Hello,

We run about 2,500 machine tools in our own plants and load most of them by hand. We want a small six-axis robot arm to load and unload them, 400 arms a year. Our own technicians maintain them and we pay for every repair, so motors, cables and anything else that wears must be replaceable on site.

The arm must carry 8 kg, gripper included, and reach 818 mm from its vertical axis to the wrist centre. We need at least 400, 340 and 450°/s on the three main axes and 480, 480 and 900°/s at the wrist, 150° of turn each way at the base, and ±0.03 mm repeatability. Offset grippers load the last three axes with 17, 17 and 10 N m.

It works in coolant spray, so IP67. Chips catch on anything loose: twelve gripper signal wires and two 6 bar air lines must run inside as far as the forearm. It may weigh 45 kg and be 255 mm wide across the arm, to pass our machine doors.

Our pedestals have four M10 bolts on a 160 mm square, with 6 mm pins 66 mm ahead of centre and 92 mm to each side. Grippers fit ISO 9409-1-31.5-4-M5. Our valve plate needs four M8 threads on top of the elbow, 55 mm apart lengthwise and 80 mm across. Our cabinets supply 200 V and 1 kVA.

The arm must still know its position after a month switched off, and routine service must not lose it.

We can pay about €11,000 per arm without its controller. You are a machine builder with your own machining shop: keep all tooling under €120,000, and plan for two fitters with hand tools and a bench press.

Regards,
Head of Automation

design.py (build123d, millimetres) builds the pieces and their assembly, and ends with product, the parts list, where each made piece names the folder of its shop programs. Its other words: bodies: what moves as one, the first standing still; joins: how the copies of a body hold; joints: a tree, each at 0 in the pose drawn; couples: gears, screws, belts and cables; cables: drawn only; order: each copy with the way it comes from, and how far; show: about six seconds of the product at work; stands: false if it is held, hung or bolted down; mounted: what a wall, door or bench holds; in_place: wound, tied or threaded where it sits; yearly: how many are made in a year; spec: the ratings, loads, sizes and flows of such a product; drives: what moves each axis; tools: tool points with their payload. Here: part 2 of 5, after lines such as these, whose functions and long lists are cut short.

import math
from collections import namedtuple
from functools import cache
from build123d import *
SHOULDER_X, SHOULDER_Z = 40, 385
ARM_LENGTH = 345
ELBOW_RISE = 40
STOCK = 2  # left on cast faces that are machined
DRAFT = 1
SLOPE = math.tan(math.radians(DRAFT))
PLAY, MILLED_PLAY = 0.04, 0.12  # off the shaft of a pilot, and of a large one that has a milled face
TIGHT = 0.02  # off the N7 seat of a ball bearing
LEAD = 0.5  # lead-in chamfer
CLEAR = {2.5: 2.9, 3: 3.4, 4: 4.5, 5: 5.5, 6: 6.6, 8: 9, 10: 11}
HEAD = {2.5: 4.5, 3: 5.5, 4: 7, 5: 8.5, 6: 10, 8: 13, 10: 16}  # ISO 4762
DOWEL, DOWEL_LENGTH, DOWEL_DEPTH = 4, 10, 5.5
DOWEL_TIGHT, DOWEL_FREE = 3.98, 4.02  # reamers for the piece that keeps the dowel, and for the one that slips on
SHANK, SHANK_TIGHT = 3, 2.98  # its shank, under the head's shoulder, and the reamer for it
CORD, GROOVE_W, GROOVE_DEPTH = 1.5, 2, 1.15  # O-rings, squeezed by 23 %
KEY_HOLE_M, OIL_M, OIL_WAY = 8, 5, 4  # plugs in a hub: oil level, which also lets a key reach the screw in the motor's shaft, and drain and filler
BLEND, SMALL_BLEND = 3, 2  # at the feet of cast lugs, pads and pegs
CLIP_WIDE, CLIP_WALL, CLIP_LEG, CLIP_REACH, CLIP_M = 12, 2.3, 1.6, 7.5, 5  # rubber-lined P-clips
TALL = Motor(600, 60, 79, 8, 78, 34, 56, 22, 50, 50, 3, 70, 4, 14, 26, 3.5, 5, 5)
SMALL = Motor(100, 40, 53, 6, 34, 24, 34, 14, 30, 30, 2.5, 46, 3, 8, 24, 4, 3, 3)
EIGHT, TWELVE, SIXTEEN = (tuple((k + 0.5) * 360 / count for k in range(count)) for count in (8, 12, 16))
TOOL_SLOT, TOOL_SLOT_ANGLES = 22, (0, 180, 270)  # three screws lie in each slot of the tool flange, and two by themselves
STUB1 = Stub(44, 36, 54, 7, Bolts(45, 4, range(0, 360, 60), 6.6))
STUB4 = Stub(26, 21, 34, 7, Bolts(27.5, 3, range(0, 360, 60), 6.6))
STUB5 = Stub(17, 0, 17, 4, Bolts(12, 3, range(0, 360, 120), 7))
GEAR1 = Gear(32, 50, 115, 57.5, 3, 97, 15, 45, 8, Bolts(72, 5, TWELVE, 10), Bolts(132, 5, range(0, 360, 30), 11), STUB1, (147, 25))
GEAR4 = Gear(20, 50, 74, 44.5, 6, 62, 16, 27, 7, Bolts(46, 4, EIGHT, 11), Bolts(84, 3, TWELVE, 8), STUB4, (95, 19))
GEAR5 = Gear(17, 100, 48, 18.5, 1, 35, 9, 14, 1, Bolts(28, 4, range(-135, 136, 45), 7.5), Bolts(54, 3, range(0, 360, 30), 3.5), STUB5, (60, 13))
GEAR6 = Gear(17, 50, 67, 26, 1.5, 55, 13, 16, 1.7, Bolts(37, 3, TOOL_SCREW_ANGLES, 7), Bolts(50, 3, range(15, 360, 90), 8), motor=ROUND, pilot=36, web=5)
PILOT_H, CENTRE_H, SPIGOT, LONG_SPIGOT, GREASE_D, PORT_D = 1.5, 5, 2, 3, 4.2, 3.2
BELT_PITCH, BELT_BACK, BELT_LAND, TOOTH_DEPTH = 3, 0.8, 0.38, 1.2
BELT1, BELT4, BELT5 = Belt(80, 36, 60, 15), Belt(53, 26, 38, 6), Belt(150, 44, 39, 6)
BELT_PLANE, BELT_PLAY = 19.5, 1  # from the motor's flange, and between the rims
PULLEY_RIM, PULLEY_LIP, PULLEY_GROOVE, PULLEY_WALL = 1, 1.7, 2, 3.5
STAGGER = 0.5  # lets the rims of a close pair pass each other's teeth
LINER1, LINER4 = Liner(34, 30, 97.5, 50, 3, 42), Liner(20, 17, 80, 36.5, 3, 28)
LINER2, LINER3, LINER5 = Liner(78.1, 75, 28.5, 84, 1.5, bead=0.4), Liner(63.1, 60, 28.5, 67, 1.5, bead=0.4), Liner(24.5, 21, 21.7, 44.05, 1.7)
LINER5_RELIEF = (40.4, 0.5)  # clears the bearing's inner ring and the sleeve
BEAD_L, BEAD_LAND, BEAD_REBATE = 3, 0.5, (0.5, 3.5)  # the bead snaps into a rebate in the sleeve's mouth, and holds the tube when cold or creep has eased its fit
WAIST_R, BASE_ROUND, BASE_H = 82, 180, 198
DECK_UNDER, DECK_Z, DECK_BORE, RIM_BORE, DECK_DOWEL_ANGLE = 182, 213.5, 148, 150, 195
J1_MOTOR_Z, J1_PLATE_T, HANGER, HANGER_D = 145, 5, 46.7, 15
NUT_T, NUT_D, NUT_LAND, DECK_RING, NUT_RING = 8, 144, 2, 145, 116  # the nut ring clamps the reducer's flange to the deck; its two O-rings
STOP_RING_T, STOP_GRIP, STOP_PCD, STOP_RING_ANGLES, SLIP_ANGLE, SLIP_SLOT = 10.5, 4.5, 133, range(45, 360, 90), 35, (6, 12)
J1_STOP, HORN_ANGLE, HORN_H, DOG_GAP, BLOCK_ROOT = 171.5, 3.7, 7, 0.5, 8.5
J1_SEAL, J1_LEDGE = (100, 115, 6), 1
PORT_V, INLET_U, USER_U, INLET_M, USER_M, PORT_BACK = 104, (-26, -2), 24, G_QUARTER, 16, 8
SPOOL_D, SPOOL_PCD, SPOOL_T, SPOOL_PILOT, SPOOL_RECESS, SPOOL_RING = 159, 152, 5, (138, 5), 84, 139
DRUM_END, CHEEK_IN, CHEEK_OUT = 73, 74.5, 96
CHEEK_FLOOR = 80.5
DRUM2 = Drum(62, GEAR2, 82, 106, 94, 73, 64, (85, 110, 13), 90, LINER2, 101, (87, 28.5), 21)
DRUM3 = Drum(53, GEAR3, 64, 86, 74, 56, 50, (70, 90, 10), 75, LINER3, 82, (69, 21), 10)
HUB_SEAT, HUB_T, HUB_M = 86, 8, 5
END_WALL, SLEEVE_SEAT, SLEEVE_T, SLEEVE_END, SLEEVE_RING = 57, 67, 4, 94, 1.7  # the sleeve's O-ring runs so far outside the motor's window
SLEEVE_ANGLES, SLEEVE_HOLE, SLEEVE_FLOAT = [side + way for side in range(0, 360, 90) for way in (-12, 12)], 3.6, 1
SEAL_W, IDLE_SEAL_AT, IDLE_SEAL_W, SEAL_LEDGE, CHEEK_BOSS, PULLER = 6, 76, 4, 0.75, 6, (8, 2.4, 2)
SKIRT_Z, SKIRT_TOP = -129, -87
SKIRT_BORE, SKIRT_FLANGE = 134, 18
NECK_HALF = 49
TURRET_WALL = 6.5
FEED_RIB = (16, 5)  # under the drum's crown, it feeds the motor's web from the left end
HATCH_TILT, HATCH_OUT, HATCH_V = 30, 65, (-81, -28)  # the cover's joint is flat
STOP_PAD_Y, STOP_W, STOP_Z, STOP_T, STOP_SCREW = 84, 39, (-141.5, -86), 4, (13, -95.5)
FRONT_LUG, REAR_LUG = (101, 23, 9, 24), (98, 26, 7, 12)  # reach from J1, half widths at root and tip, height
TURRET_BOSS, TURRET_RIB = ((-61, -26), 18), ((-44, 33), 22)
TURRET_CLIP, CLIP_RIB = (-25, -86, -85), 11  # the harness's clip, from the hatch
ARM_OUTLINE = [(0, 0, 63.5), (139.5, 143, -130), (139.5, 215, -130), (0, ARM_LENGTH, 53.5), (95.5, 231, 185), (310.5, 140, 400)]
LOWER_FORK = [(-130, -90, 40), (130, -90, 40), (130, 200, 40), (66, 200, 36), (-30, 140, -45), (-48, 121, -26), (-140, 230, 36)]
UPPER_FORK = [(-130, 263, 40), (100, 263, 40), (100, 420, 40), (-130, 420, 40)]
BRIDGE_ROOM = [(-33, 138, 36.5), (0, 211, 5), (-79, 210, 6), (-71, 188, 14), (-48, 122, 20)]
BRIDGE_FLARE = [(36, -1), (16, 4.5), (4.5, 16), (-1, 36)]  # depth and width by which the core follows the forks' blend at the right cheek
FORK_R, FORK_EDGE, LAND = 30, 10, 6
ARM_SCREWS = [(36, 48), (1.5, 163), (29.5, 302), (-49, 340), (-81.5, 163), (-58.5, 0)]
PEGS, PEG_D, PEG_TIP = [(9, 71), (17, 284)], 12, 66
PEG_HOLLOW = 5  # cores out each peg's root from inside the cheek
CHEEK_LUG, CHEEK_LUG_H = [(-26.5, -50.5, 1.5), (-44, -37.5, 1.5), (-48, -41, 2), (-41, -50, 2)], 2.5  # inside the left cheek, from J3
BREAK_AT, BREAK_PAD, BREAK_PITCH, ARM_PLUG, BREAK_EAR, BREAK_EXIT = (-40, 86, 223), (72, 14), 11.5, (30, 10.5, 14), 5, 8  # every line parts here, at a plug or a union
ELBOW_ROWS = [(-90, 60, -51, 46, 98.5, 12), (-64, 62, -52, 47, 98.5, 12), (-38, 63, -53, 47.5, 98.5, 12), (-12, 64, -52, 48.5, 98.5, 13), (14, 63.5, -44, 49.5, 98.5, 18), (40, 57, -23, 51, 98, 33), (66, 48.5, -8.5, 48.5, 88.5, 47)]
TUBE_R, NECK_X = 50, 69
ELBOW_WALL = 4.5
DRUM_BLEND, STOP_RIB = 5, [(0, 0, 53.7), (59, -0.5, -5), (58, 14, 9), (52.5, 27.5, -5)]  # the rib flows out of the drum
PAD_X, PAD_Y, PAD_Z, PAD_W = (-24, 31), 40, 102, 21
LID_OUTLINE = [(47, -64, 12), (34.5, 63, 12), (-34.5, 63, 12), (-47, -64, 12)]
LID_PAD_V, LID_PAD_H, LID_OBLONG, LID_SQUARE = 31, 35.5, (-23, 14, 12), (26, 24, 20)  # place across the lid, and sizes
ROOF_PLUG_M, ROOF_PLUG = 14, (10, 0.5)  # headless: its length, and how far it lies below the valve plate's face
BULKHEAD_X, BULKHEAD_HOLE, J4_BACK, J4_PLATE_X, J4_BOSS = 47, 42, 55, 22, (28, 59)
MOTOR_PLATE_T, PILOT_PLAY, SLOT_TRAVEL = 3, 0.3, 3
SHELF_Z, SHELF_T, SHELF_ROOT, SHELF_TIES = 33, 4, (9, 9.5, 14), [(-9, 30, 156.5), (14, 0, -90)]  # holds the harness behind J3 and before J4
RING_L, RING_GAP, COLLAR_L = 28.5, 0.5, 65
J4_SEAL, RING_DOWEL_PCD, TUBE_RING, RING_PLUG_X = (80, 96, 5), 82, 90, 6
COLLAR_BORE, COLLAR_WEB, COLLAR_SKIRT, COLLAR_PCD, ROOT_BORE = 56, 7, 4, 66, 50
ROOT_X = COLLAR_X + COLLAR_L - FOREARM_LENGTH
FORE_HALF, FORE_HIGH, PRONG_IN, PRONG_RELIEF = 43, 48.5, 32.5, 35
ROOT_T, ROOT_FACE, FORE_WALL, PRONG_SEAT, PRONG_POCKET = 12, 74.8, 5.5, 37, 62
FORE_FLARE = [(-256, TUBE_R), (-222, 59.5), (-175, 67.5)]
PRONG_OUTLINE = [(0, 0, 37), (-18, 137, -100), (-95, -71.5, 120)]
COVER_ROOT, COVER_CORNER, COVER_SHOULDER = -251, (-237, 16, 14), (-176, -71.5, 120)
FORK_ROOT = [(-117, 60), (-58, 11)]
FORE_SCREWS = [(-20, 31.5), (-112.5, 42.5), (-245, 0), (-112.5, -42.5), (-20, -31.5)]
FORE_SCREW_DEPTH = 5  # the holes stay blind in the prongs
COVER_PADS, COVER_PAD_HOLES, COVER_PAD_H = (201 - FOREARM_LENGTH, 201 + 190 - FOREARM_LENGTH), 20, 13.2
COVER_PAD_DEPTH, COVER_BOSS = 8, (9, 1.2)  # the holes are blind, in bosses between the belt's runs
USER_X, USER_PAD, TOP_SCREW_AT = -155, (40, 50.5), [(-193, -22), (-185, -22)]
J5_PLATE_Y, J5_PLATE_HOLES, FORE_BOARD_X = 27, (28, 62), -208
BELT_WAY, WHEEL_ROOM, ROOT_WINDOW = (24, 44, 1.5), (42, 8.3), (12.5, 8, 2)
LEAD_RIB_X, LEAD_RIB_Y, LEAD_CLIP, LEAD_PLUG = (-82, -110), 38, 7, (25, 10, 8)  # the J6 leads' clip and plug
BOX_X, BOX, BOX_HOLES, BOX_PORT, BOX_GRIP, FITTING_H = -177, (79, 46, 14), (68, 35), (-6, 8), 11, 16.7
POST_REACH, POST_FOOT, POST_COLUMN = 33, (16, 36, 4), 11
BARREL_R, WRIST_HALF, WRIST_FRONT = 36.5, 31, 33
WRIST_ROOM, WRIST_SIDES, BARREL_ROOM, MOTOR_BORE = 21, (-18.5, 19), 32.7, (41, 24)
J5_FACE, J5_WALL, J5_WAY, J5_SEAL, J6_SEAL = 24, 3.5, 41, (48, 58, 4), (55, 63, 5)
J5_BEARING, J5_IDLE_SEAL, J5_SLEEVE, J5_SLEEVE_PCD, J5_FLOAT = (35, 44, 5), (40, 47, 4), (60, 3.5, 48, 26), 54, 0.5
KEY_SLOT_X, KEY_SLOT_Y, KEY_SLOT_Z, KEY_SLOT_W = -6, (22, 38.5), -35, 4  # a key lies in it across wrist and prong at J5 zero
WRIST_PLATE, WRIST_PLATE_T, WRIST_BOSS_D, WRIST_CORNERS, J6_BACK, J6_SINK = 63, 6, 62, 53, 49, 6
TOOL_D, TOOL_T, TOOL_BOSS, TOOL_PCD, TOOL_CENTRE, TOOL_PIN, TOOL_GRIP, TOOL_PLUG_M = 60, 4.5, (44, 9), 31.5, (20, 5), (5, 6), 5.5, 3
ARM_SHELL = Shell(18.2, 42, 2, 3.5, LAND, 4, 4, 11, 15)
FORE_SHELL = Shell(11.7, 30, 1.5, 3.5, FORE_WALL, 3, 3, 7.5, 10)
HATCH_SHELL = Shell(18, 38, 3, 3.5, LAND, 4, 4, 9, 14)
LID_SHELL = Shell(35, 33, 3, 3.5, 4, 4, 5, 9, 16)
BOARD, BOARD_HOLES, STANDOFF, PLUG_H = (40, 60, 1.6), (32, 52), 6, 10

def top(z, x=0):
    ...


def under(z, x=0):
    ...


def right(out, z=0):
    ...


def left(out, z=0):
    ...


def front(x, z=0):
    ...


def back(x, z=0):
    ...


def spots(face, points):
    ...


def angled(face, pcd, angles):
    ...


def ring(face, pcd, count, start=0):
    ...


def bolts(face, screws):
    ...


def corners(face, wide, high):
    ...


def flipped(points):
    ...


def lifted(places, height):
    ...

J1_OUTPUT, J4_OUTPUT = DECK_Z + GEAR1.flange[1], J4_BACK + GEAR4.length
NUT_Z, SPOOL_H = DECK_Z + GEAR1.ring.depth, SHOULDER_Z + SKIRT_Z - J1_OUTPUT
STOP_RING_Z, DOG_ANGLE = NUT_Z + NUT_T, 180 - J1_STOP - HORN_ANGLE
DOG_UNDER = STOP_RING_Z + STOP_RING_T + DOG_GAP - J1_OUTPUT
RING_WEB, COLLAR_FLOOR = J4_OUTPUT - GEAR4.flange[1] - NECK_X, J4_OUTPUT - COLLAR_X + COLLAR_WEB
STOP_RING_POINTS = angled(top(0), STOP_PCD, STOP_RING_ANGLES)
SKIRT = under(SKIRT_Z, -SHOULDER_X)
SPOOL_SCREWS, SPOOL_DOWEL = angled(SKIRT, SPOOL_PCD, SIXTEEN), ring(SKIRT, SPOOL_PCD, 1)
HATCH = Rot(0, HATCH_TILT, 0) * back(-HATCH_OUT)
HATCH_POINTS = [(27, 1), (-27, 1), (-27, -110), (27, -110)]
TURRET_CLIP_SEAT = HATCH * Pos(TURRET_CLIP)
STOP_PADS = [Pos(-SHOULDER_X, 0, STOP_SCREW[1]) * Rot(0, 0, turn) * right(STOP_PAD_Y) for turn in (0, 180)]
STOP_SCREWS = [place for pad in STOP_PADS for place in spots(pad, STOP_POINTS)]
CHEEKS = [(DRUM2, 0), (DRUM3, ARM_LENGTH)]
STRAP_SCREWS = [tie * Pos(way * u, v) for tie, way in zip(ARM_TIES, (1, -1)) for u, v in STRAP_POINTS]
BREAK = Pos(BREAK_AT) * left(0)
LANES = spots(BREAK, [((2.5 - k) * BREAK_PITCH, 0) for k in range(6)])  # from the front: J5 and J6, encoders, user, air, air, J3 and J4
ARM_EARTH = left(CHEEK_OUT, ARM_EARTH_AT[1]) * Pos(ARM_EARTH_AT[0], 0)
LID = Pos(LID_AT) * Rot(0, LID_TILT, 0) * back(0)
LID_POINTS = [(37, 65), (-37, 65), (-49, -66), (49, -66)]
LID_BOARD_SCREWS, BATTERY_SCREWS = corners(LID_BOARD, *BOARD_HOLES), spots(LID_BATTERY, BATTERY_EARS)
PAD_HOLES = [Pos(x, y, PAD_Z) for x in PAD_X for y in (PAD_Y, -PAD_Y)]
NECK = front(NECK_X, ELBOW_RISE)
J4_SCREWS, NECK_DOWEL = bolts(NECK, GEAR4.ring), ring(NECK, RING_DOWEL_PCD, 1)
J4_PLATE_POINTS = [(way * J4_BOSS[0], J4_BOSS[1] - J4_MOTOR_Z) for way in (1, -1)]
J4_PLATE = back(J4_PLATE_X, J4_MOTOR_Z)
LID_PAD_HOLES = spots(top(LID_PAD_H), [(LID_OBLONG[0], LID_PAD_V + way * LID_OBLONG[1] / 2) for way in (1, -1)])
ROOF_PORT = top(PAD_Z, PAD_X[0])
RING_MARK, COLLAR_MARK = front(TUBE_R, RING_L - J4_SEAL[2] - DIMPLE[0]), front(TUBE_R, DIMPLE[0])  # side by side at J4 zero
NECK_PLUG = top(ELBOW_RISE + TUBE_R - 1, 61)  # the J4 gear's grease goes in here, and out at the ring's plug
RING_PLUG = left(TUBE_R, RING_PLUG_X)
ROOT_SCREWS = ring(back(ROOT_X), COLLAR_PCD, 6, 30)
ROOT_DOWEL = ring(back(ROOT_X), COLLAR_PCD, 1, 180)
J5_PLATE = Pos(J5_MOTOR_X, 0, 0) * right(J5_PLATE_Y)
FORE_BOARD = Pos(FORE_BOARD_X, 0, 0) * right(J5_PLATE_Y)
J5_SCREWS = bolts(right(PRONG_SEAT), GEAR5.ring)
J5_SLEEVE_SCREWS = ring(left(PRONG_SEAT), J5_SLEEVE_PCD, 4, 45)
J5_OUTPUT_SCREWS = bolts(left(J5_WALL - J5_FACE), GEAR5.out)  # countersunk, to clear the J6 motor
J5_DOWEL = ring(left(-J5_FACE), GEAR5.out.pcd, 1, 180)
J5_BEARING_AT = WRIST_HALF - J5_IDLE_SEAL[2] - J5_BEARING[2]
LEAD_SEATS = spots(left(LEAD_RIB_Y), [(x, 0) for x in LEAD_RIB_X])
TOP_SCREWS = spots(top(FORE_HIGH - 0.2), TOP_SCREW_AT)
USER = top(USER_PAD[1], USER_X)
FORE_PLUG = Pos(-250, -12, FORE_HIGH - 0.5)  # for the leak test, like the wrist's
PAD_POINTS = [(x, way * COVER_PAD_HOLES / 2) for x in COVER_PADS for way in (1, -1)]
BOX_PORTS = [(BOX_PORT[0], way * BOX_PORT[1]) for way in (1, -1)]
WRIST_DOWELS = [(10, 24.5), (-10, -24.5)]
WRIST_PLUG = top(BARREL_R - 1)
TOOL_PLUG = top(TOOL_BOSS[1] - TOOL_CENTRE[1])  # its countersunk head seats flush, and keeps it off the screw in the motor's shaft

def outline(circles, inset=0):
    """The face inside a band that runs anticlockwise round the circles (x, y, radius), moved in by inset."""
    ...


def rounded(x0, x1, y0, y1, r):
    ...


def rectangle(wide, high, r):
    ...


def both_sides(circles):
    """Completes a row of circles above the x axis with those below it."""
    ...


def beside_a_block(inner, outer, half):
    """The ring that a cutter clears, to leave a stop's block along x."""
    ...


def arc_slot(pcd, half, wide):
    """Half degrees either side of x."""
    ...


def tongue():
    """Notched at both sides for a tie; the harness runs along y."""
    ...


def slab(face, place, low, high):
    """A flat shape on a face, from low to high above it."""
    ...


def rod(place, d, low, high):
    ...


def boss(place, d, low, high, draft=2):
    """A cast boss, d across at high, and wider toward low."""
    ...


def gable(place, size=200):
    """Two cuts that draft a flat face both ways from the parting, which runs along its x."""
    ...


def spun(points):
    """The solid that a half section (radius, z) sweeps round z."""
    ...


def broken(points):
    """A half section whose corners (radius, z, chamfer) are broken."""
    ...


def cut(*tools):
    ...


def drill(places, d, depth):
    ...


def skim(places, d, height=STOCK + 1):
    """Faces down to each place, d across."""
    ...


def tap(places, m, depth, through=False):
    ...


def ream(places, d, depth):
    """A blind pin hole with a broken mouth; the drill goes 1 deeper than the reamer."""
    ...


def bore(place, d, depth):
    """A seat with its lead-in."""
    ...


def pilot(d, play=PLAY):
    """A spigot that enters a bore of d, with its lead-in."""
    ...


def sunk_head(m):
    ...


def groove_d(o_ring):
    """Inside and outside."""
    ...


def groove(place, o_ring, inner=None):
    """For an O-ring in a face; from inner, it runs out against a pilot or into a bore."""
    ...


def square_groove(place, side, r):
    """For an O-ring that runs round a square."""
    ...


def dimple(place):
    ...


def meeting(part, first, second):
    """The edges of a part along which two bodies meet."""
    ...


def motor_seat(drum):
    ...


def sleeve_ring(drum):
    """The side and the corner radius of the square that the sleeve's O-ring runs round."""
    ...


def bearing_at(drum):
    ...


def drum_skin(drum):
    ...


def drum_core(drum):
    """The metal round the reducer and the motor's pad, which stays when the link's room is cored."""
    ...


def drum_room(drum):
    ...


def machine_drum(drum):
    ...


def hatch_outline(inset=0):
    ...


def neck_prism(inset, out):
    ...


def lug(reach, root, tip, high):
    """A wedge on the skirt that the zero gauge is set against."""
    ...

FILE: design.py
@cache
def turret_skin():
    waist, drum = top(0, -SHOULDER_X), rod(right(0), 2 * DRUM2.r + 0.4, -60, 60)
    low, drop = SKIRT_Z - STOCK, (WAIST_R + 5 - NECK_HALF) * 2 * SLOPE
    with BuildSketch() as across:  # skirt and neck, seen from the front
        with BuildLine():
            half = [(WAIST_R + 5, low), (WAIST_R + 5, SKIRT_TOP - drop), (NECK_HALF + 0.1, SKIRT_TOP), (NECK_HALF + 0.1, 80)]
            Polyline(*half, *[(-y, z) for y, z in half[::-1]], close=True)
        make_face()
        fillet([v for v in across.vertices() if abs(v.Y - SKIRT_TOP) < 0.01], 6)
    barrel, flats = rod(waist, 2 * WAIST_R, low, 80), slab(across.face(), front(0), -150, 100)
    ridge = slab(outline([(0, HATCH_V[1], NECK_HALF + 0.2), (0, -260, 120)]), HATCH, -110, 60)
    with BuildPart() as skin:
        add(barrel & flats)
        fillet([edge for edge in meeting(skin.part, barrel, flats) if low + 1 < edge.center().Z < 79], 5)
        column = skin.part
        add(drum)
        fillet(meeting(skin.part, column, drum), 9)
        cut(slab(Face.make_rect(300, 300), HATCH * Pos(0, 90), -105, 50) - ridge, slab(Face.make_rect(300, 400), HATCH, STOCK, 150))
        add(drum_skin(DRUM2))
        pads = [pad * Solid.extrude_taper(top(-12) * outline(rounded(-STOP_W / 2 - 2, STOP_W / 2 + 2, -10, 7, 4)), (0, 0, 12 + STOCK), 2) for pad in STOP_PADS]
        for feature in (waist * lug(*FRONT_LUG), waist * Rot(0, 0, 180) * lug(*REAR_LUG), *pads):
            add(feature)
            fillet([edge for edge in meeting(skin.part, column, feature) if edge.center().Z > low + LEAD], SMALL_BLEND)
        add(boss(right(0) * Pos(TURRET_BOSS[0]), TURRET_BOSS[1], NECK_HALF - 5, DRUM_END - 2))
        add(boss(left(0) * Pos(flipped(TURRET_RIB[:1])[0]), TURRET_RIB[1], 20, DRUM_END - 2))
    return skin.part


@cache
def turret_room():
    waist = top(0, -SHOULDER_X)
    with BuildPart() as room:
        add(rod(waist, 2 * (WAIST_R - TURRET_WALL), SKIRT_TOP - TURRET_WALL - 2, 80) & neck_prism(TURRET_WALL, STOCK + 3))
        add(rod(waist, 2 * (WAIST_R - TURRET_WALL), SKIRT_Z + SKIRT_FLANGE, SKIRT_TOP - TURRET_WALL))
        add(rod(SKIRT, SKIRT_BORE, -SKIRT_FLANGE - 1, STOCK))
        cut(drum_core(DRUM2), *(rod(place, 11, -16, 0) for place in STOP_SCREWS))
        cut(slab(outline([(0, 0, 6), (-NECK_HALF - TURRET_CLIP[0] + 4, -2, 7)]), TURRET_CLIP_SEAT, -CLIP_RIB, -1), rod(TURRET_CLIP_SEAT, 11, -2, STOCK))
        add(drum_room(DRUM2))
        cut(slab(rectangle(FEED_RIB[0], 2 * FEED_RIB[1], 3), right(0, DRUM2.r - 6), -END_WALL - 1, 2 - motor_seat(DRUM2)))
        cut(*(rod(place, 3 * HATCH_SHELL.m, -13.5, 10) for place in spots(HATCH, HATCH_POINTS)))
    return room.part


def make_turret():
    with BuildPart() as turret:
        add(turret_skin())
        cut(turret_room())
        skim([SKIRT], 3 * WAIST_R)
        bore(SKIRT, SPOOL_PILOT[0], SPOOL_PILOT[1] + 1)
        groove(SKIRT, SPOOL_RING, SKIRT_BORE)
        tap(SPOOL_SCREWS, 4, 12.5)
        ream(SPOOL_DOWEL, DOWEL_TIGHT, DOWEL_DEPTH)
        machine_drum(DRUM2)
        skim(STOP_PADS, STOP_W + 10)
        tap(STOP_SCREWS, 5, 11)
        skim([HATCH], 400, 10)
        tap(spots(HATCH, HATCH_POINTS), 4, 9)
        skim([TURRET_CLIP_SEAT], 12)
        tap([TURRET_CLIP_SEAT], CLIP_M, CLIP_RIB, through=True)
    return turret.part


# Lower arm
def arm_outline(inset=0):
    return outline(ARM_OUTLINE, inset)


def fork(circles):
    with BuildPart() as gap:
        add(slab(outline(circles), right(0), -CHEEK_IN, CHEEK_IN))
        fillet([edge for edge in gap.edges() if abs(abs(edge.center().Y) - CHEEK_IN) < 0.01], FORK_R)
    return gap.part


def hub_screws(drum, z):
    return angled(right(HUB_SEAT, z), drum.hub_pcd, TWELVE)


def hub_dowel(drum, z):
    return ring(right(HUB_SEAT, z), drum.hub_pcd, 1)


def puller_notches(drum, z):
    """Let a puller's claws behind the idle bearing, on the way to the motor."""
    d, reach, below = PULLER
    return ring(left(bearing_at(drum) - below, z), drum.bearing[1] + 2 * reach - d, 2, 90)


@cache
def arm_skin():
    with BuildPart() as skin:
        for way in (1, -1):
            extrude(right(0) * arm_outline(-CHEEK_OUT * SLOPE), CHEEK_OUT + STOCK, dir=(0, way, 0), taper=DRAFT)
        blank = skin.part
        for gap in (fork(UPPER_FORK), fork(LOWER_FORK)):
            cut(gap)
            fillet(meeting(skin.part, blank, gap), FORK_EDGE)
        add([rod(side(0, ARM_LENGTH), 2 * DRUM3.r + 0.6, CHEEK_IN, CHEEK_IN + FORK_EDGE) for side in (left, right)])  # square to the elbow's drum
        cheeks = skin.part
        for peg in (rod(place, PEG_D, PEG_TIP, CHEEK_FLOOR - 1) for place in spots(right(0), PEGS)):  # zero pointers of J2 and J3
            add(peg)
            fillet(meeting(skin.part, cheeks, peg), SMALL_BLEND)
        add(slab(outline(CHEEK_LUG), right(0, ARM_LENGTH), -CHEEK_IN - 1, CHEEK_LUG_H - CHEEK_IN))
    return skin.part


@cache
def arm_room():
    end = CHEEK_OUT + STOCK
    with BuildPart() as room:
        add([slab(arm_outline(LAND), right(0), CHEEK_FLOOR, end), slab(arm_outline(LAND), right(0), -end, -CHEEK_FLOOR)])
        add(slab(outline(BRIDGE_ROOM), right(0), -CHEEK_FLOOR - 1, CHEEK_FLOOR + 1))
        mouth = [(right(CHEEK_FLOOR - depth) * outline(BRIDGE_ROOM, -grown)).outer_wire() for depth, grown in BRIDGE_FLARE]
        add(Solid.make_loft(mouth, ruled=True) & slab(arm_outline(LAND), right(0), 0, end))
        for low, high in ((CHEEK_FLOOR, end), (-end, -CHEEK_FLOOR)):
            cut(*(rod(place, 12, low, high) for place in spots(right(0), ARM_SCREWS)))
        cut(*(rod(place, 10, CHEEK_FLOOR - CHEEK_OUT, STOCK) for place in [*STRAP_SCREWS, ARM_EARTH]))
        cut(slab(rectangle(*BREAK_PAD, 4), BREAK, CHEEK_FLOOR - BREAK_AT[1], STOCK))
        add([place * Solid.make_cone(PEG_D / 4, PEG_D / 2, PEG_HOLLOW + 1) for place in spots(right(CHEEK_FLOOR - PEG_HOLLOW), PEGS)])
        for drum, z in CHEEKS:
            cut(rod(right(0, z), 2 * drum.r - 6, CHEEK_FLOOR, HUB_SEAT + STOCK), rod(left(0, z), drum.bearing[1] + 2 * CHEEK_BOSS, CHEEK_FLOOR, end))
            add([rod(right(0, z), drum.hub_bore - 2 * STOCK, CHEEK_IN - 1, end), rod(left(0, z), drum.bearing[1] - 2 * STOCK, CHEEK_IN - 1, end)])
    return room.part


def make_lower_arm():
    with BuildPart() as arm:
        add(arm_skin())
        cut(arm_room())
        skim([right(CHEEK_OUT), left(CHEEK_OUT)], 3 * ARM_LENGTH)
        tap(spots(right(CHEEK_OUT), ARM_SCREWS) + spots(left(CHEEK_OUT), flipped(ARM_SCREWS)), 4, 9)
        tap([*STRAP_SCREWS, ARM_EARTH], 4, 9)
        cut(slab(rectangle(*BREAK_PAD, 4), BREAK, 0, STOCK))
        tap(LANES, 3, 7.5)
        for drum, z in CHEEKS:
            skim([right(HUB_SEAT, z)], drum.hub_d + 2, CHEEK_OUT - HUB_SEAT)
            bore(right(HUB_SEAT, z), drum.hub_bore, HUB_SEAT - CHEEK_IN)
            tap(hub_screws(drum, z), HUB_M, HUB_SEAT - CHEEK_IN, through=True)
            ream(hub_dowel(drum, z), DOWEL_TIGHT, DOWEL_DEPTH)
            bore(left(CHEEK_OUT, z), drum.bearing[1] - TIGHT, CHEEK_OUT - IDLE_SEAL_AT)
            drill([left(CHEEK_OUT, z)], drum.bearing[1] - 2 * SEAL_LEDGE, CHEEK_OUT - CHEEK_IN)
            skim(puller_notches(drum, z), PULLER[0], CHEEK_OUT - IDLE_SEAL_AT)
    return arm.part


# Elbow housing
def elbow_section(x, wide, low, narrow, high, r, inset=0):
    """A rounded trapezoid whose roof and floor fall from the parting by the draft."""
    with BuildSketch() as section:
        with BuildLine():
            half = [(wide, low + wide * SLOPE), (narrow, high - narrow * SLOPE)]
            Polyline((0, low), *half, (0, high), *[(-y, z) for y, z in half[::-1]], close=True)
        make_face()
        if inset:
            offset(amount=-inset, kind=Kind.INTERSECTION)
        fillet([v for v in section.vertices() if abs(v.X) > 1], r - inset)
    return front(x) * section.face()


def lid_outline(inset=0):
    """Shrinks toward the crown, as its corners are too tight to be offset."""
    if inset <= LID_SHELL.land:
        return outline(LID_OUTLINE, inset)
    return outline([(u - math.copysign(inset - LID_SHELL.land, u), v - math.copysign(1.25 * (inset - LID_SHELL.land), v), r - LID_SHELL.land) for u, v, r in LID_OUTLINE])


def shelf():
    """Reaches from the motor's web over the J3 motor, with a tongue for each tie."""
    (x0, y0, _), (x1, y1, _) = SHELF_TIES
    spine = outline([(x1 - 12, y1 - 5, 7), (x1 - 12, y1 + 5, 7), (x0 - 5, y0 - 11, 7.5)])
    return spine.fuse(*(Pos(x, y) * Rot(0, 0, turn) * tongue() for x, y, turn in SHELF_TIES)).clean().faces()[0]


@cache
def elbow_skin():
    drum, neck = drum_skin(DRUM3), rod(front(0, ELBOW_RISE), 2 * TUBE_R, 20, NECK_X + STOCK)
    with BuildPart() as flanks:
        loft([elbow_section(*row) for row in ELBOW_ROWS])
        box = flanks.part
        add(drum)
        fillet(ShapeList(meeting(flanks.part, drum, box)).sort_by(SortBy.LENGTH)[-2:], DRUM_BLEND)
    root = drum_skin(DRUM3._replace(r=DRUM3.r - 0.3)) & rod(right(0), 4 * DRUM3.r, -DRUM_END, DRUM_END)  # the neck's blend runs out just under the drum's skin
    with BuildPart() as skin:
        add([root, neck])
        fillet(meeting(skin.part, root, neck), 10)
        add(flanks.part)
        cut(slab(Face.make_rect(300, 400), LID, STOCK, 100))
        body = skin.part
        for x in PAD_X:  # equipment pads
            pad = slab(outline([(x, y, PAD_W / 2 + (not y)) for y in (-PAD_Y, 0, PAD_Y, 0)]), top(PAD_Z), -32, 5)
            add(pad)
            fillet(meeting(skin.part, body, pad), BLEND)
        extrude(right(20) * outline(STOP_RIB), DRUM_END - 22, dir=(0, -1, 0), taper=DRAFT)  # J3 stop
        cut(*gable(top(PAD_Z + STOCK + 0.5)))
    return skin.part


@cache
def elbow_room():
    with BuildPart() as room:
        loft([elbow_section(*row, ELBOW_WALL) for row in ELBOW_ROWS])
        cut(slab(Face.make_rect(300, 400), LID, STOCK + 3, 100), rod(front(BULKHEAD_X - STOCK), 300, 0, 50), drum_core(DRUM3._replace(r=49)))
        cut(*(rod(place, 17, -24, 0) for place in PAD_HOLES), *(rod(place, LID_SHELL.boss, -14, 10) for place in spots(LID, LID_POINTS)))
        cut(*(rod(place, 11, J4_PLATE_X - BULKHEAD_X, STOCK) for place in spots(J4_PLATE, J4_PLATE_POINTS)))
        add(drum_room(DRUM3))
        add([rod(front(0, ELBOW_RISE), BULKHEAD_HOLE, 40, NECK_X), rod(front(0, ELBOW_RISE), GEAR4.od - 2 * STOCK, J4_BACK + STOCK, NECK_X + STOCK)])
        wide, long, high = SHELF_ROOT
        cut(slab(shelf(), top(SHELF_Z), 0, SHELF_T), slab(Pos(0, motor_seat(DRUM3) - 1) * Face.make_rect(wide, 2 * long), top(SHELF_Z), 0, high))
    return room.part


def make_elbow_housing():
    with BuildPart() as elbow:
        add(elbow_skin())
        cut(elbow_room())
        machine_drum(DRUM3)
        skim([NECK], 3 * TUBE_R)
        bore(NECK, GEAR4.od, NECK_X - J4_BACK + 0.5)
        tap(J4_SCREWS, GEAR4.ring.m, 11.5)
        ream(NECK_DOWEL, DOWEL_TIGHT, DOWEL_DEPTH)
        skim(spots(J4_PLATE, J4_PLATE_POINTS), 12)
        tap(spots(J4_PLATE, J4_PLATE_POINTS), 4, 9)
        skim([top(PAD_Z)], 300)
        tap(PAD_HOLES, 8, 16)
        tap([ROOF_PORT], ROOF_PLUG_M, 9, through=True)
        skim([NECK_PLUG], 9, 8)
        tap([NECK_PLUG], 4, TUBE_R - GEAR4.od / 2, through=True)
        skim([LID], 400, 10)
        tap(spots(LID, LID_POINTS), 4, 9)
    return elbow.part


# Forearm
def fore_outline(inset=0):
    """The side covers' outline; toward the crown it is scaled, as its root corners are too tight to be offset."""
    half = both_sides(PRONG_OUTLINE + [COVER_SHOULDER, COVER_CORNER])
    if inset <= FORE_WALL:
        return outline(half, inset)
    more, middle, length = inset - FORE_WALL, (COVER_ROOT + PRONG_OUTLINE[0][2]) / 2, (PRONG_OUTLINE[0][2] - COVER_ROOT) / 2 - FORE_WALL
    along, across = 1 - 0.85 * more / length, 1 - more / (FORE_HIGH - FORE_WALL)
    return outline(half, FORE_WALL).transform_geometry(Matrix([[along, 0, 0, middle * (1 - along)], [0, across, 0, 0], [0, 0, 1, 0], [0, 0, 0, 1]]))


def flare(start, inset=0):
    """The round root, which widens until the flat sides take over."""
    points = [(x, r - inset) for x, r in FORE_FLARE]
    with BuildPart() as round_root:
        with BuildSketch():
            with BuildLine():
                ThreePointArc(*points)
                Polyline(points[-1], (60, points[-1][1]), (60, 0), (start, 0), *([(start, points[0][1])] if start < points[0][0] else []), points[0])
            make_face()
        revolve(axis=Axis.X)
    return round_root.part


def fork_gap(grown=0):
    (x0, z0), (x1, z1) = FORK_ROOT
    with BuildSketch() as gap:
        with BuildLine():
            Polyline((x0, z0), (x1, z1), (x1, -z1), (x0, -z0), (60, -z0), (60, z0), close=True)
        make_face()
        fillet([v for v in gap.vertices() if abs(v.X - x1) < 0.01], 15)
    bosses = [rod(side(0), 2 * BARREL_R - 0.6, PRONG_IN + grown, FORE_HALF) for side in (left, right)]
    block = slab(Pos(-1.5 * grown, 0) * gap.face(), right(0), -PRONG_RELIEF - grown, PRONG_RELIEF + grown)
    return block.fillet(BLEND, [edge for edge in block.edges() if abs(edge.center().Y) > PRONG_IN and edge.center().X < x1 + 1]).cut(*bosses)


def key_slot():
    return slab(outline([(KEY_SLOT_X, y, KEY_SLOT_W / 2) for y in KEY_SLOT_Y]), top(KEY_SLOT_Z), -10, 0)


def belt_way():
    """Lets the J5 belt pass over the rim of the reducer's pocket."""
    return Pos(-PRONG_POCKET / 2 - 2, 0) * rectangle(*BELT_WAY[:2], 6.5)


def fore_lugs():
    return corners(J5_PLATE, *J5_PLATE_HOLES), corners(FORE_BOARD, *BOARD_HOLES)


@cache
def fore_skin():
    side = both_sides(PRONG_OUTLINE + [(ROOT_X - 10, FORE_HIGH - 10, 10)])
    with BuildPart() as skin:
        for way in (1, -1):
            extrude(right(0) * outline(side, -FORE_HALF * SLOPE), FORE_HALF + STOCK, dir=(0, way, 0), taper=DRAFT)
        add(flare(ROOT_X - STOCK), mode=Mode.INTERSECT)
        add(rod(front(0), 2 * TUBE_R + 0.02, ROOT_X - LONG_SPIGOT - STOCK, COVER_ROOT - 1))
        cut(fork_gap())
        add(slab(outline(rounded(-USER_PAD[0] / 2, USER_PAD[0] / 2, -USER_PAD[0] / 2, USER_PAD[0] / 2, 5)), USER, -5, STOCK))
    return skin.part

@cache
def fore_room():
    end, inside = FORE_HALF + STOCK, FORE_HALF - FORE_WALL
    with BuildPart() as room:
        add(flare(ROOT_X, FORE_WALL) & slab(outline(rounded(ROOT_X + ROOT_T + STOCK, -170, FORE_WALL - FORE_HIGH + 0.2, FORE_HIGH - FORE_WALL - 0.2, 4)), right(0), -inside, inside))
        add(slab(fore_outline(FORE_WALL), right(0), -end, end))
        cut(fork_gap(FORE_WALL + 0.5), rod(right(0), 2 * BARREL_R, -end, end))
        cut(slab(outline([(FORK_ROOT[1][0] - 6, 0, 6.5), (LEAD_RIB_X[1], 0, 6)]), left(LEAD_RIB_Y), -11, -1), *(rod(place, 11, -2, STOCK) for place in LEAD_SEATS))
        for low, high in ((inside - 5, end), (-end, 5 - inside)):
            cut(*(rod(place, FORE_SHELL.boss, low, high) for place in spots(right(0), FORE_SCREWS)))
        for place in sum(fore_lugs(), []):
            x, z = place.position.X, place.position.Z
            cut(slab(outline([(x, z, 4.5), (x, math.copysign(FORE_HIGH, z), 4.6)]), right(J5_PLATE_Y), -9, -1), rod(place, 8, -2, STOCK))
        add(rod(front(0), ROOT_BORE - 2 * STOCK, ROOT_X - LONG_SPIGOT - STOCK, ROOT_X + ROOT_T + STOCK + 1))
        add([rod(right(0), GEAR5.od - 2 * STOCK, PRONG_IN - 1, end), rod(left(0), J5_SLEEVE[2] - 2 * STOCK, PRONG_IN - 1, end)])
    return room.part


def make_forearm():
    plate_lugs, board_lugs = fore_lugs()
    with BuildPart() as fore:
        add(fore_skin())
        cut(fore_room())
        cut(rod(back(ROOT_X), 3 * TUBE_R, 0, 10) - back(ROOT_X) * pilot(COLLAR_BORE, MILLED_PLAY))
        bore(back(ROOT_X - LONG_SPIGOT), ROOT_BORE, LONG_SPIGOT + ROOT_T)
        skim([front(ROOT_X + ROOT_T)], ROOT_FACE)
        drill(ROOT_SCREWS, CLEAR[5], ROOT_T)
        ream(ROOT_DOWEL, DOWEL_TIGHT, DOWEL_DEPTH)
        for side, points in ((right, FORE_SCREWS), (left, flipped(FORE_SCREWS))):
            cut(slab(Face.make_rect(400, 150), side(FORE_HALF) * Pos(COVER_ROOT - 0.5 + 200, 0), 0, 10))
            tap(spots(side(FORE_HALF), points), 3, FORE_SCREW_DEPTH)
            skim([side(PRONG_SEAT)], PRONG_POCKET, 10)
        cut(slab(belt_way(), right(FORE_HALF), -BELT_WAY[2], 0))
        bore(right(PRONG_SEAT), GEAR5.od, PRONG_SEAT - PRONG_IN)
        bore(left(PRONG_SEAT), J5_SLEEVE[2] + J5_FLOAT, PRONG_SEAT - PRONG_IN)
        tap(J5_SCREWS, GEAR5.ring.m, PRONG_SEAT - PRONG_IN, through=True)
        tap(J5_SLEEVE_SCREWS, 2.5, PRONG_SEAT - PRONG_IN, through=True)
        skim(plate_lugs + board_lugs, 9)
        tap(plate_lugs, 4, 9, through=True)
        tap(board_lugs, 3, 9, through=True)
        skim(LEAD_SEATS, 12)
        tap(LEAD_SEATS[:1], CLIP_M, 11, through=True)
        tap(LEAD_SEATS[1:], 3, 11, through=True)
        cut(key_slot())
        skim(TOP_SCREWS, 6.5)
        tap(TOP_SCREWS, 3, FORE_WALL + 1)
        skim([USER], 2 * USER_PAD[0])
        tap([USER], USER_M, 9, through=True)
        skim([FORE_PLUG], 6)
        tap([FORE_PLUG], 4, FORE_WALL + 0.5, through=True)
    return fore.part


# Wrist body
@cache
def wrist_skin():
    end, half = WRIST_HALF + STOCK, WRIST_HALF - 0.5
    with BuildPart() as skin:
        add(right(0) * spun([(0, -end), (BARREL_R - 0.3, -end), (BARREL_R - 0.3 + end * SLOPE, 0), (BARREL_R - 0.3, end), (0, end)]))
        extrude(elbow_section(0, half, -WRIST_HALF - 0.3, half, WRIST_HALF + 0.3, 4), WRIST_FRONT + STOCK, dir=(1, 0, 0))
        extrude(right(0) * outline(rounded(-13, 1, -BARREL_R - 1.8, -25, 1.5)), half, dir=(0, 1, 0), taper=DRAFT)  # the key slot's pad, run back to the parting
    return skin.part


@cache
def wrist_room():
    end = WRIST_HALF + STOCK
    with BuildPart() as room:
        add(slab(outline(rounded(*WRIST_SIDES, -WRIST_ROOM, WRIST_ROOM, 4)), front(0), 0, WRIST_FRONT + STOCK + 3))
        add([rod(left(0), 2 * BARREL_ROOM, WRIST_SIDES[0] + 0.3, WRIST_SIDES[1] - 0.3), rod(left(0), J5_WAY - 2 * STOCK, 0, end)])
        cut(rod(WRIST_PLUG, 10, -9, 0))
    return room.part


def make_wrist_body():
    with BuildPart() as wrist:
        add(wrist_skin())
        cut(wrist_room())
        skim([right(WRIST_HALF), left(WRIST_HALF), front(WRIST_FRONT)], 4 * BARREL_R, 5)
        bore(right(WRIST_HALF), *J5_SEAL[1:])
        cut(rod(right(J5_FACE), GEAR5.od + 2, 0, WRIST_HALF) - right(J5_FACE) * pilot(GEAR5.centre))
        drill(J5_OUTPUT_SCREWS, CLEAR[GEAR5.out.m], J5_WALL)
        cut(*(place * sunk_head(GEAR5.out.m) for place in J5_OUTPUT_SCREWS))
        skim(J5_DOWEL, DOWEL_TIGHT, J5_WALL)
        bore(left(WRIST_HALF), *J5_IDLE_SEAL[1:])
        bore(left(WRIST_HALF - J5_IDLE_SEAL[2]), J5_BEARING[1] - TIGHT, J5_BEARING[2] + LINER5.thick)
        drill([left(WRIST_HALF)], J5_WAY, WRIST_HALF + J5_FACE - J5_WALL)
        drill([front(WRIST_FRONT)], *MOTOR_BORE)
        cut(key_slot())
        tap(corners(front(WRIST_FRONT), WRIST_CORNERS, WRIST_CORNERS), 4, 8)
        ream(spots(front(WRIST_FRONT), WRIST_DOWELS), DOWEL_TIGHT, DOWEL_DEPTH)
        skim([WRIST_PLUG], 9)
        tap([WRIST_PLUG], 4, 10, through=True)
    return wrist.part


# Covers: each stands on its joint face, z = 0
def crown(section, first, reach, lip, height):
    """A pillow that rises from its rim on an elliptical arc."""
    start, steps = math.radians(25), 6
    turns = [start + k * (math.radians(84) - start) / steps for k in range(steps + 1)]
    insets = [first + (reach - first) * (1 - math.cos(t) / math.cos(start)) for t in turns]
    heights = [lip + (height - lip) * (math.sin(t) - math.sin(start)) / (math.sin(turns[-1]) - math.sin(start)) for t in turns]
    with BuildPart() as pillow:
        loft([top(z) * section(inset) for inset, z in zip(insets, heights)])
        loft([top(-STOCK) * section(first - 0.15), top(lip) * section(first)], ruled=True)
    return pillow.part


def shell_skin(section, shell):
    return crown(section, 0.1, shell.reach, shell.lip, shell.height)


def shell_room(section, shell, points):
    with BuildPart() as room:
        add(crown(section, shell.land, shell.reach, 0.5, shell.height - shell.wall))
        cut(*(boss(place, shell.boss, -shell.height, STOCK) for place in spots(under(0), flipped(points))))
    return room.part


def cast_shell(casting, shell, points):
    """Cores the skin, faces the joint and sinks the screws."""
    add(casting[0])
    cut(casting[1])
    drill([top(0)], 1000, STOCK)
    skim(spots(top(shell.seat), points), shell.sink, shell.height)
    drill(spots(top(shell.seat), points), CLEAR[shell.m], shell.seat)


def hand(points, side):
    return points if side is right else flipped(points)


@cache
def arm_cover_casting(side):
    if side is left:
        return [solid.mirror(Plane.XZ) for solid in arm_cover_casting(right)]
    return shell_skin(arm_outline, ARM_SHELL), shell_room(arm_outline, ARM_SHELL, ARM_SCREWS)


def make_right_arm_cover():
    with BuildPart() as cover:
        cast_shell(arm_cover_casting(right), ARM_SHELL, ARM_SCREWS)
    return cover.part


def make_left_arm_cover():
    with BuildPart() as cover:
        cast_shell(arm_cover_casting(left), ARM_SHELL, flipped(ARM_SCREWS))
    return cover.part


@cache
def fore_cover_casting(side):
    high = COVER_PAD_H + STOCK
    with BuildPart() as skin:
        add(shell_skin(fore_outline, FORE_SHELL))
        for x in COVER_PADS:
            extrude(top(2) * outline([(x, way * COVER_PAD_HOLES / 2, POST_FOOT[0] / 2 + 0.5) for way in (1, -1)]), high - 2, dir=(0, 0, 1), taper=2)
        if side is left:
            extrude(top(2, BOX_X) * rectangle(BOX[0] + 2, BOX[1] + 2, 7), high - 2, dir=(0, 0, 1), taper=2)
    bosses = [boss(place, COVER_BOSS[0], -FORE_SHELL.height, 0) for place in spots(under(COVER_BOSS[1]), PAD_POINTS)]
    return skin.part, shell_room(fore_outline, FORE_SHELL, FORE_SCREWS).cut(*bosses)


def make_forearm_cover(side):
    with BuildPart() as cover:
        cast_shell(fore_cover_casting(side), FORE_SHELL, FORE_SCREWS)
        skim([top(COVER_PAD_H)], 1000)
        tap(spots(top(COVER_PAD_H), PAD_POINTS), 4, COVER_PAD_DEPTH)
        if side is left:
            tap(corners(top(COVER_PAD_H, BOX_X), *BOX_HOLES), 3, COVER_PAD_H, through=True)
            drill(spots(top(COVER_PAD_H, BOX_X), BOX_PORTS), 13, COVER_PAD_H)
        else:
            drill([under(0)], *WHEEL_ROOM)
    return cover.part


def make_right_forearm_cover():
    return make_forearm_cover(right)


def make_left_forearm_cover():
    return make_forearm_cover(left)


@cache
def turret_cover_casting():
    return shell_skin(hatch_outline, HATCH_SHELL), shell_room(hatch_outline, HATCH_SHELL, HATCH_POINTS)


def make_turret_cover():
    with BuildPart() as cover:
        cast_shell(turret_cover_casting(), HATCH_SHELL, HATCH_POINTS)
    return cover.part


@cache
def elbow_cover_casting():
    bosses = [boss(place, 7.5, -LID_SHELL.height, STOCK) for place in LID_BOARD_SCREWS + BATTERY_SCREWS]
    bosses += [boss(place * under(-12), 9, -12, 0) for place in LID_PAD_HOLES]
    oblong = outline([(u, v, LID_OBLONG[2] / 2) for u, v in flat_points(LID_PAD_HOLES)])
    with BuildPart() as skin:
        add(shell_skin(lid_outline, LID_SHELL))
        for pad in (oblong, Pos(LID_SQUARE[0], LID_PAD_V) * rectangle(*LID_SQUARE[1:], 6)):
            add(Solid.extrude_taper(top(LID_PAD_H) * pad, (0, 0, -15), -5))
    return skin.part, shell_room(lid_outline, LID_SHELL, LID_POINTS).cut(*bosses)


def make_elbow_cover():
    with BuildPart() as cover:
        cast_shell(elbow_cover_casting(), LID_SHELL, LID_POINTS)
        skim(LID_BOARD_SCREWS + BATTERY_SCREWS, 9)
        tap(LID_BOARD_SCREWS + BATTERY_SCREWS, 3, 6)
        tap(LID_PAD_HOLES, 4, 7)
    return cover.part


# Turned pieces
def spool_section():
    """From the J1 output face; the seal runs on its neck."""
    seat, track, rim, centre = (GEAR1.out_d + PLAY) / 2, J1_SEAL[0] / 2, SPOOL_D / 2, (LINER1.d + 0.1) / 2
    spigot, end, low = (SPOOL_PILOT[0] - MILLED_PLAY) / 2, SPOOL_H + SPOOL_PILOT[1], SPOOL_H - SPOOL_T
    neck = [(centre, 0), (seat, 0), (seat, -SPIGOT, 0.3), (track, -SPIGOT, LEAD), (track, DOG_UNDER), (NUT_D / 2, DOG_UNDER, LEAD), (NUT_D / 2, low)]
    return broken([*neck, (rim, low, LEAD), (rim, SPOOL_H, 0.3), (spigot, SPOOL_H), (spigot, end, LEAD), (SPOOL_RECESS / 2, end, LEAD), (SPOOL_RECESS / 2, HUB_T), (centre, HUB_T, LEAD)])


def beside_the_dog():
    return beside_a_block(J1_SEAL[0] + 1, NUT_D + 18, DOG_ANGLE)


def make_j1_spool():
    with BuildPart() as spool:
        add(spun(spool_section()))
        cut(slab(beside_the_dog(), top(0), DOG_UNDER, SPOOL_H - SPOOL_T))
        drill(bolts(top(HUB_T), GEAR1.out), CLEAR[GEAR1.out.m], HUB_T)
        tap(ring(top(HUB_T), LINER1.pcd, 2), 3, HUB_T, through=True)
        drill(angled(top(SPOOL_H), SPOOL_PCD, SIXTEEN), CLEAR[4], SPOOL_T)
        drill(ring(top(SPOOL_H), SPOOL_PCD, 1), DOWEL_FREE, SPOOL_T)
    return spool.part


def nut_ring_section():
    """From the reducer's flange; one O-ring seals it in the base's bore, and one under the stop ring."""
    inner, gland, land, rebate = (GEAR1.od + 0.1) / 2, DECK_BORE / 2 - GROOVE_DEPTH, DECK_BORE / 2 - 0.1, groove_d(NUT_RING)[1] / 2
    outside = [(gland, 0, 0.3), (gland, GROOVE_W), (land, GROOVE_W), (land, GROOVE_W + NUT_LAND), (NUT_D / 2, GROOVE_W + NUT_LAND), (NUT_D / 2, NUT_T, 0.3)]
    return broken([(inner, 0, LEAD), *outside, (rebate, NUT_T), (rebate, NUT_T - GROOVE_DEPTH), (inner, NUT_T - GROOVE_DEPTH)])


def nut_ring_dowel():
    return angled(under(0), GEAR1.ring.pcd, [-DECK_DOWEL_ANGLE])


def make_nut_ring():
    with BuildPart() as part:
        add(spun(nut_ring_section()))
        tap(bolts(top(NUT_T), GEAR1.ring) + lifted(STOP_RING_POINTS, NUT_T), GEAR1.ring.m, NUT_T, through=True)
        drill(nut_ring_dowel(), DOWEL_TIGHT, NUT_T)
    return part.part


def stop_ring_section():
    """It turns on the reducer's body, and carries the J1 seal."""
    inner, seat, high = (GEAR1.od + 0.1) / 2, J1_SEAL[1] / 2, STOP_RING_T + HORN_H
    floor = STOP_RING_T - J1_SEAL[2]
    ledge = [(seat, floor), (seat - J1_LEDGE, floor), (seat - J1_LEDGE, floor - J1_LEDGE), (inner, floor - J1_LEDGE)]
    return broken([(inner, 0, LEAD), (NUT_D / 2, 0, 0.3), (NUT_D / 2, high, 0.3), (seat + LEAD, high, 0.3), (seat + LEAD, STOP_RING_T), (seat, STOP_RING_T - LEAD), *ledge])


def beside_the_horn():
    return Rot(0, 0, 180) * beside_a_block(J1_SEAL[1] - 16, NUT_D + 18, HORN_ANGLE)


def make_stop_ring():
    slot, head_room = (arc_slot(STOP_PCD, SLIP_ANGLE, wide) for wide in SLIP_SLOT)
    with BuildPart() as part:
        add(spun(stop_ring_section()))
        cut(slab(beside_the_horn(), top(STOP_RING_T), 0, HORN_H))
        cut(*(slab(head_room, Rot(0, 0, angle), STOP_GRIP, STOP_RING_T) for angle in STOP_RING_ANGLES))
        cut(*(slab(slot, Rot(0, 0, angle), 0, STOP_GRIP) for angle in STOP_RING_ANGLES))
    return part.part


def hub_section(drum):
    gear, seat = drum.gear, HUB_SEAT - DRUM_END
    pilot, body, rim, recess, end = (gear.centre - PLAY) / 2, (drum.hub_bore - PLAY) / 2, drum.hub_d / 2, drum.hub_recess / 2, seat + HUB_T
    return broken([(0, -CENTRE_H), (pilot, -CENTRE_H, LEAD), (pilot, 0), (body, 0, LEAD), (body, seat), (rim, seat, LEAD), (rim, end, LEAD), (recess, end, LEAD), (recess, HUB_T), (0, HUB_T)])


def oil_ports(drum, z=0):
    """With the lower arm upright, the filler is at the top and the drain at the bottom."""
    return ring(top(z), drum.hub_recess - OIL_M - 1, 2, 90)


def make_hub(drum):
    gear, end = drum.gear, HUB_SEAT - DRUM_END + HUB_T
    with BuildPart() as hub:
        add(spun(hub_section(drum)))
        tap([top(HUB_T)], KEY_HOLE_M, HUB_T + CENTRE_H, through=True)
        tap(oil_ports(drum, HUB_T), OIL_M, HUB_T, through=True)
        drill(bolts(top(HUB_T), gear.out), CLEAR[gear.out.m], HUB_T)
        drill(ring(top(HUB_T), drum.pin_pcd, 1), SHANK_TIGHT, HUB_T)
        drill(angled(top(end), drum.hub_pcd, TWELVE), CLEAR[HUB_M], HUB_T)
        drill(ring(top(end), drum.hub_pcd, 1), DOWEL_FREE, HUB_T)
    return hub.part


def make_j2_hub():
    return make_hub(DRUM2)


def make_j3_hub():
    return make_hub(DRUM3)


def sleeve_section(drum):
    journal, rim, inner = (drum.bearing[0] + TIGHT) / 2, drum.bearing[1] / 2 - SLEEVE_FLOAT, round(drum.liner.d) / 2
    track, seat, end = drum.track / 2, bearing_at(drum) - SLEEVE_SEAT, SLEEVE_END - SLEEVE_SEAT
    mouth, ledge = inner + BEAD_REBATE[0], end - BEAD_REBATE[1]
    rebate = [(mouth, end, LEAD), (mouth, ledge), (inner, ledge)]
    return broken([(inner, 0, LEAD), (rim, 0, 0.3), (rim, SLEEVE_T, 0.2), (track, SLEEVE_T, 0.7), (track, seat, LEAD), (journal, seat, 0.3), (journal, end, LEAD), *rebate])


def make_sleeve(drum):
    """Closes the motor's window, and carries the idle cheek's seal and bearing; it floats on the drum until its screws are tight."""
    with BuildPart() as sleeve:
        add(spun(sleeve_section(drum)))
        square_groove(under(0), *sleeve_ring(drum))
        drill(angled(top(SLEEVE_T), drum.sleeve_pcd, SLEEVE_ANGLES), SLEEVE_HOLE, SLEEVE_T)
    return sleeve.part


def make_j2_sleeve():
    return make_sleeve(DRUM2)


def make_j3_sleeve():
    return make_sleeve(DRUM3)


def ring_section():
    inner, recess, seat, floor = GEAR4.od / 2, GEAR4.flange[0] / 2 + 0.1, J4_SEAL[1] / 2, RING_L - J4_SEAL[2]
    return broken([(inner, 0, LEAD), (TUBE_R, 0, LEAD), (TUBE_R, RING_L, 0.3), (seat, RING_L, LEAD), (seat, floor), (recess, floor), (recess, RING_WEB), (inner, RING_WEB, LEAD)])


def make_j4_ring():
    """Stands on the neck, under the reducer's flange, and carries the J4 seal."""
    with BuildPart() as part:
        add(spun(ring_section()))
        groove(under(0), TUBE_RING)
        drill(bolts(top(RING_WEB), GEAR4.ring), CLEAR[GEAR4.ring.m], RING_WEB)
        ream(ring(under(0), RING_DOWEL_PCD, 1), DOWEL_FREE, DOWEL_DEPTH)
        tap([RING_PLUG], 4, TUBE_R - GEAR4.od / 2 + 0.5, through=True)
        dimple(RING_MARK)
    return part.part


def collar_section():
    centre, seat, track, face = (LINER4.d + 0.1) / 2, (GEAR4.out_d + PLAY) / 2, J4_SEAL[0] / 2, COLLAR_FLOOR - COLLAR_WEB
    rear = [(centre, face), (seat, face), (seat, -COLLAR_SKIRT, LEAD), (track, -COLLAR_SKIRT, 1), (track, 0), (TUBE_R, 0, 0.3)]
    return broken([*rear, (TUBE_R, COLLAR_L, LEAD), (COLLAR_BORE / 2, COLLAR_L, LEAD), (COLLAR_BORE / 2, COLLAR_FLOOR), (centre, COLLAR_FLOOR, LEAD)])


def make_j4_collar():
    """Bolted to the J4 output; the seal runs on its skirt."""
    with BuildPart() as collar:
        add(spun(collar_section()))
        drill(bolts(top(COLLAR_FLOOR), GEAR4.out), CLEAR[GEAR4.out.m], COLLAR_WEB)
        tap(ring(top(COLLAR_FLOOR), LINER4.pcd, 2), 3, COLLAR_WEB, through=True)
        groove(top(COLLAR_L), TUBE_RING)
        tap(ring(top(COLLAR_L), COLLAR_PCD, 6, 30), 5, 14.5)
        ream(ring(top(COLLAR_L), COLLAR_PCD, 1), DOWEL_FREE, DOWEL_DEPTH)
        dimple(COLLAR_MARK)
    return collar.part


def liner_section(liner):
    inner, outer, end = liner.bore / 2, liner.d / 2, liner.thick - liner.length
    crest, catch = outer + liner.bead, end + BEAD_L
    tip = [(outer - LEAD, end), (crest, catch - BEAD_LAND), (crest, catch), (outer, catch)] if liner.bead else [(outer, end, LEAD)]
    return broken([(inner, end, LEAD), *tip, (outer, 0), (liner.rim / 2, 0), (liner.rim / 2, liner.thick, LEAD), (inner, liner.thick, 1)])


def make_liner(liner):
    with BuildPart() as tube:
        add(spun(liner_section(liner)))
        if liner is LINER5:
            cut(rod(under(0), LINER5_RELIEF[0], -LINER5_RELIEF[1], 0) - rod(under(0), liner.d, -LINER5_RELIEF[1], 0))
        if liner.pcd:
            drill(ring(top(liner.thick), liner.pcd, 2), CLEAR[3], liner.thick)
    return tube.part


def make_j1_liner():
    return make_liner(LINER1)


def make_j2_liner():
    return make_liner(LINER2)


def make_j3_liner():
    return make_liner(LINER3)


def make_j4_liner():
    return make_liner(LINER4)


def make_j5_liner():
    return make_liner(LINER5)


def make_j5_sleeve():
    """It finds the bearing's centre before its screws are tight, and the inner ring slides on it, short of the shoulder."""
    (rim, thick, neck, inner), (journal, _, wide), track = J5_SLEEVE, J5_BEARING, J5_IDLE_SEAL[0] / 2
    step, tip = PRONG_IN - PRONG_SEAT, J5_BEARING_AT - PRONG_SEAT
    shoulder = tip + wide + J5_FLOAT
    with BuildPart() as sleeve:
        nose = [(inner / 2, tip, LEAD), ((journal - PLAY) / 2, tip, LEAD), ((journal - PLAY) / 2, shoulder), (track, shoulder, LEAD), (track, step)]
        add(spun(broken([*nose, (neck / 2, step, LEAD), (neck / 2, 0), (rim / 2, 0), (rim / 2, thick, LEAD), (inner / 2, thick, LEAD)])))
        drill(ring(top(thick), J5_SLEEVE_PCD, 4, 45), CLEAR[2.5], thick)
    return sleeve.part


def flange_section():
    (pilot, high), (centre, deep) = TOOL_BOSS, TOOL_CENTRE
    return broken([(0, 0), ((pilot - PLAY) / 2, 0, LEAD), ((pilot - PLAY) / 2, high - TOOL_T), (TOOL_D / 2, high - TOOL_T, LEAD), (TOOL_D / 2, high, LEAD), (centre / 2, high, LEAD), (centre / 2, high - deep), (0, high - deep)])


def make_tool_flange():
    """ISO 9409-1-31.5-4-M5, from the floor of the reducer's recess."""
    high, deep = TOOL_BOSS[1], TOOL_CENTRE[1]
    screws = bolts(top(TOOL_GRIP), GEAR6.out)
    with BuildPart() as flange:
        add(spun(flange_section()))
        skim(screws, HEAD[3] + 0.5, high)
        cut(*(slab(arc_slot(GEAR6.out.pcd, TOOL_SLOT, HEAD[3] + 0.5), Rot(0, 0, angle), TOOL_GRIP, high) for angle in TOOL_SLOT_ANGLES))
        drill(screws, CLEAR[3], TOOL_GRIP)
        tap(ring(top(high), TOOL_PCD, 4, 45), 5, high, through=True)
        ream(ring(top(high), TOOL_PCD, 1, 90), *TOOL_PIN)
        tap([TOOL_PLUG], TOOL_PLUG_M, high - deep, through=True)  # the J6 gear's oil goes in here, and out at the plug in its side
        cut(TOOL_PLUG * sunk_head(TOOL_PLUG_M))
    return flange.part


# Pulleys: a hub below z = 0, one rim, then the teeth; the rims of a pair face each other across the belt
Pulley = namedtuple("Pulley", "teeth face bore key hub_d hub_l")
Wheel = namedtuple("Wheel", "teeth face stub reach")


def rim_out(belt):
    """From the motor's flange to the outside of the wheel's rim."""
    return BELT_PLANE + (belt.width + BELT_PLAY) / 2 + PULLEY_RIM


def driver(belt, motor):
    return Pulley(belt.driver, belt.width + BELT_PLAY, motor.shaft, motor.key, motor.shaft + 2 * PULLEY_WALL, 2 * BELT_PLANE - rim_out(belt) - motor.shoulder)


J1_PULLEY, J4_PULLEY, J5_PULLEY = driver(BELT1, TALL), driver(BELT4, SMALL), driver(BELT5, SMALL)
J1_WHEEL = Wheel(BELT1.driven, J1_PULLEY.face, STUB1, J1_OUTPUT - GEAR1.length - STUB1.length - J1_MOTOR_Z - rim_out(BELT1) - STAGGER)
J4_WHEEL = Wheel(BELT4.driven, J4_PULLEY.face, STUB4, J4_BACK - STUB4.length - J4_PLATE_X + MOTOR_PLATE_T - rim_out(BELT4) - STAGGER)
J5_WHEEL = Wheel(BELT5.driven, J5_PULLEY.face, STUB5, 0)


def tip_r(teeth):
    return round(teeth * BELT_PITCH / (2 * math.pi) - BELT_LAND, 2)


def key_top(d, key):
    return d / 2 + 0.4 * key


def keyed(d, key, play=0):
    """The section of a shaft with its parallel key along x."""
    shaft = Face(Wire.make_circle((d - play) / 2))
    high = key_top(d, key) - 2 * play
    return (shaft + Pos(high / 2, 0) * Face.make_rect(high, key - play)).faces()[0] if key else shaft


def grub_place(pulley, r):
    return back(-r, -pulley.hub_l / 2)


def rim_and_teeth(pulley):
    tip = tip_r(pulley.teeth)
    return [(tip + PULLEY_LIP, PULLEY_RIM), (tip, PULLEY_RIM), (tip, PULLEY_RIM + pulley.face)]
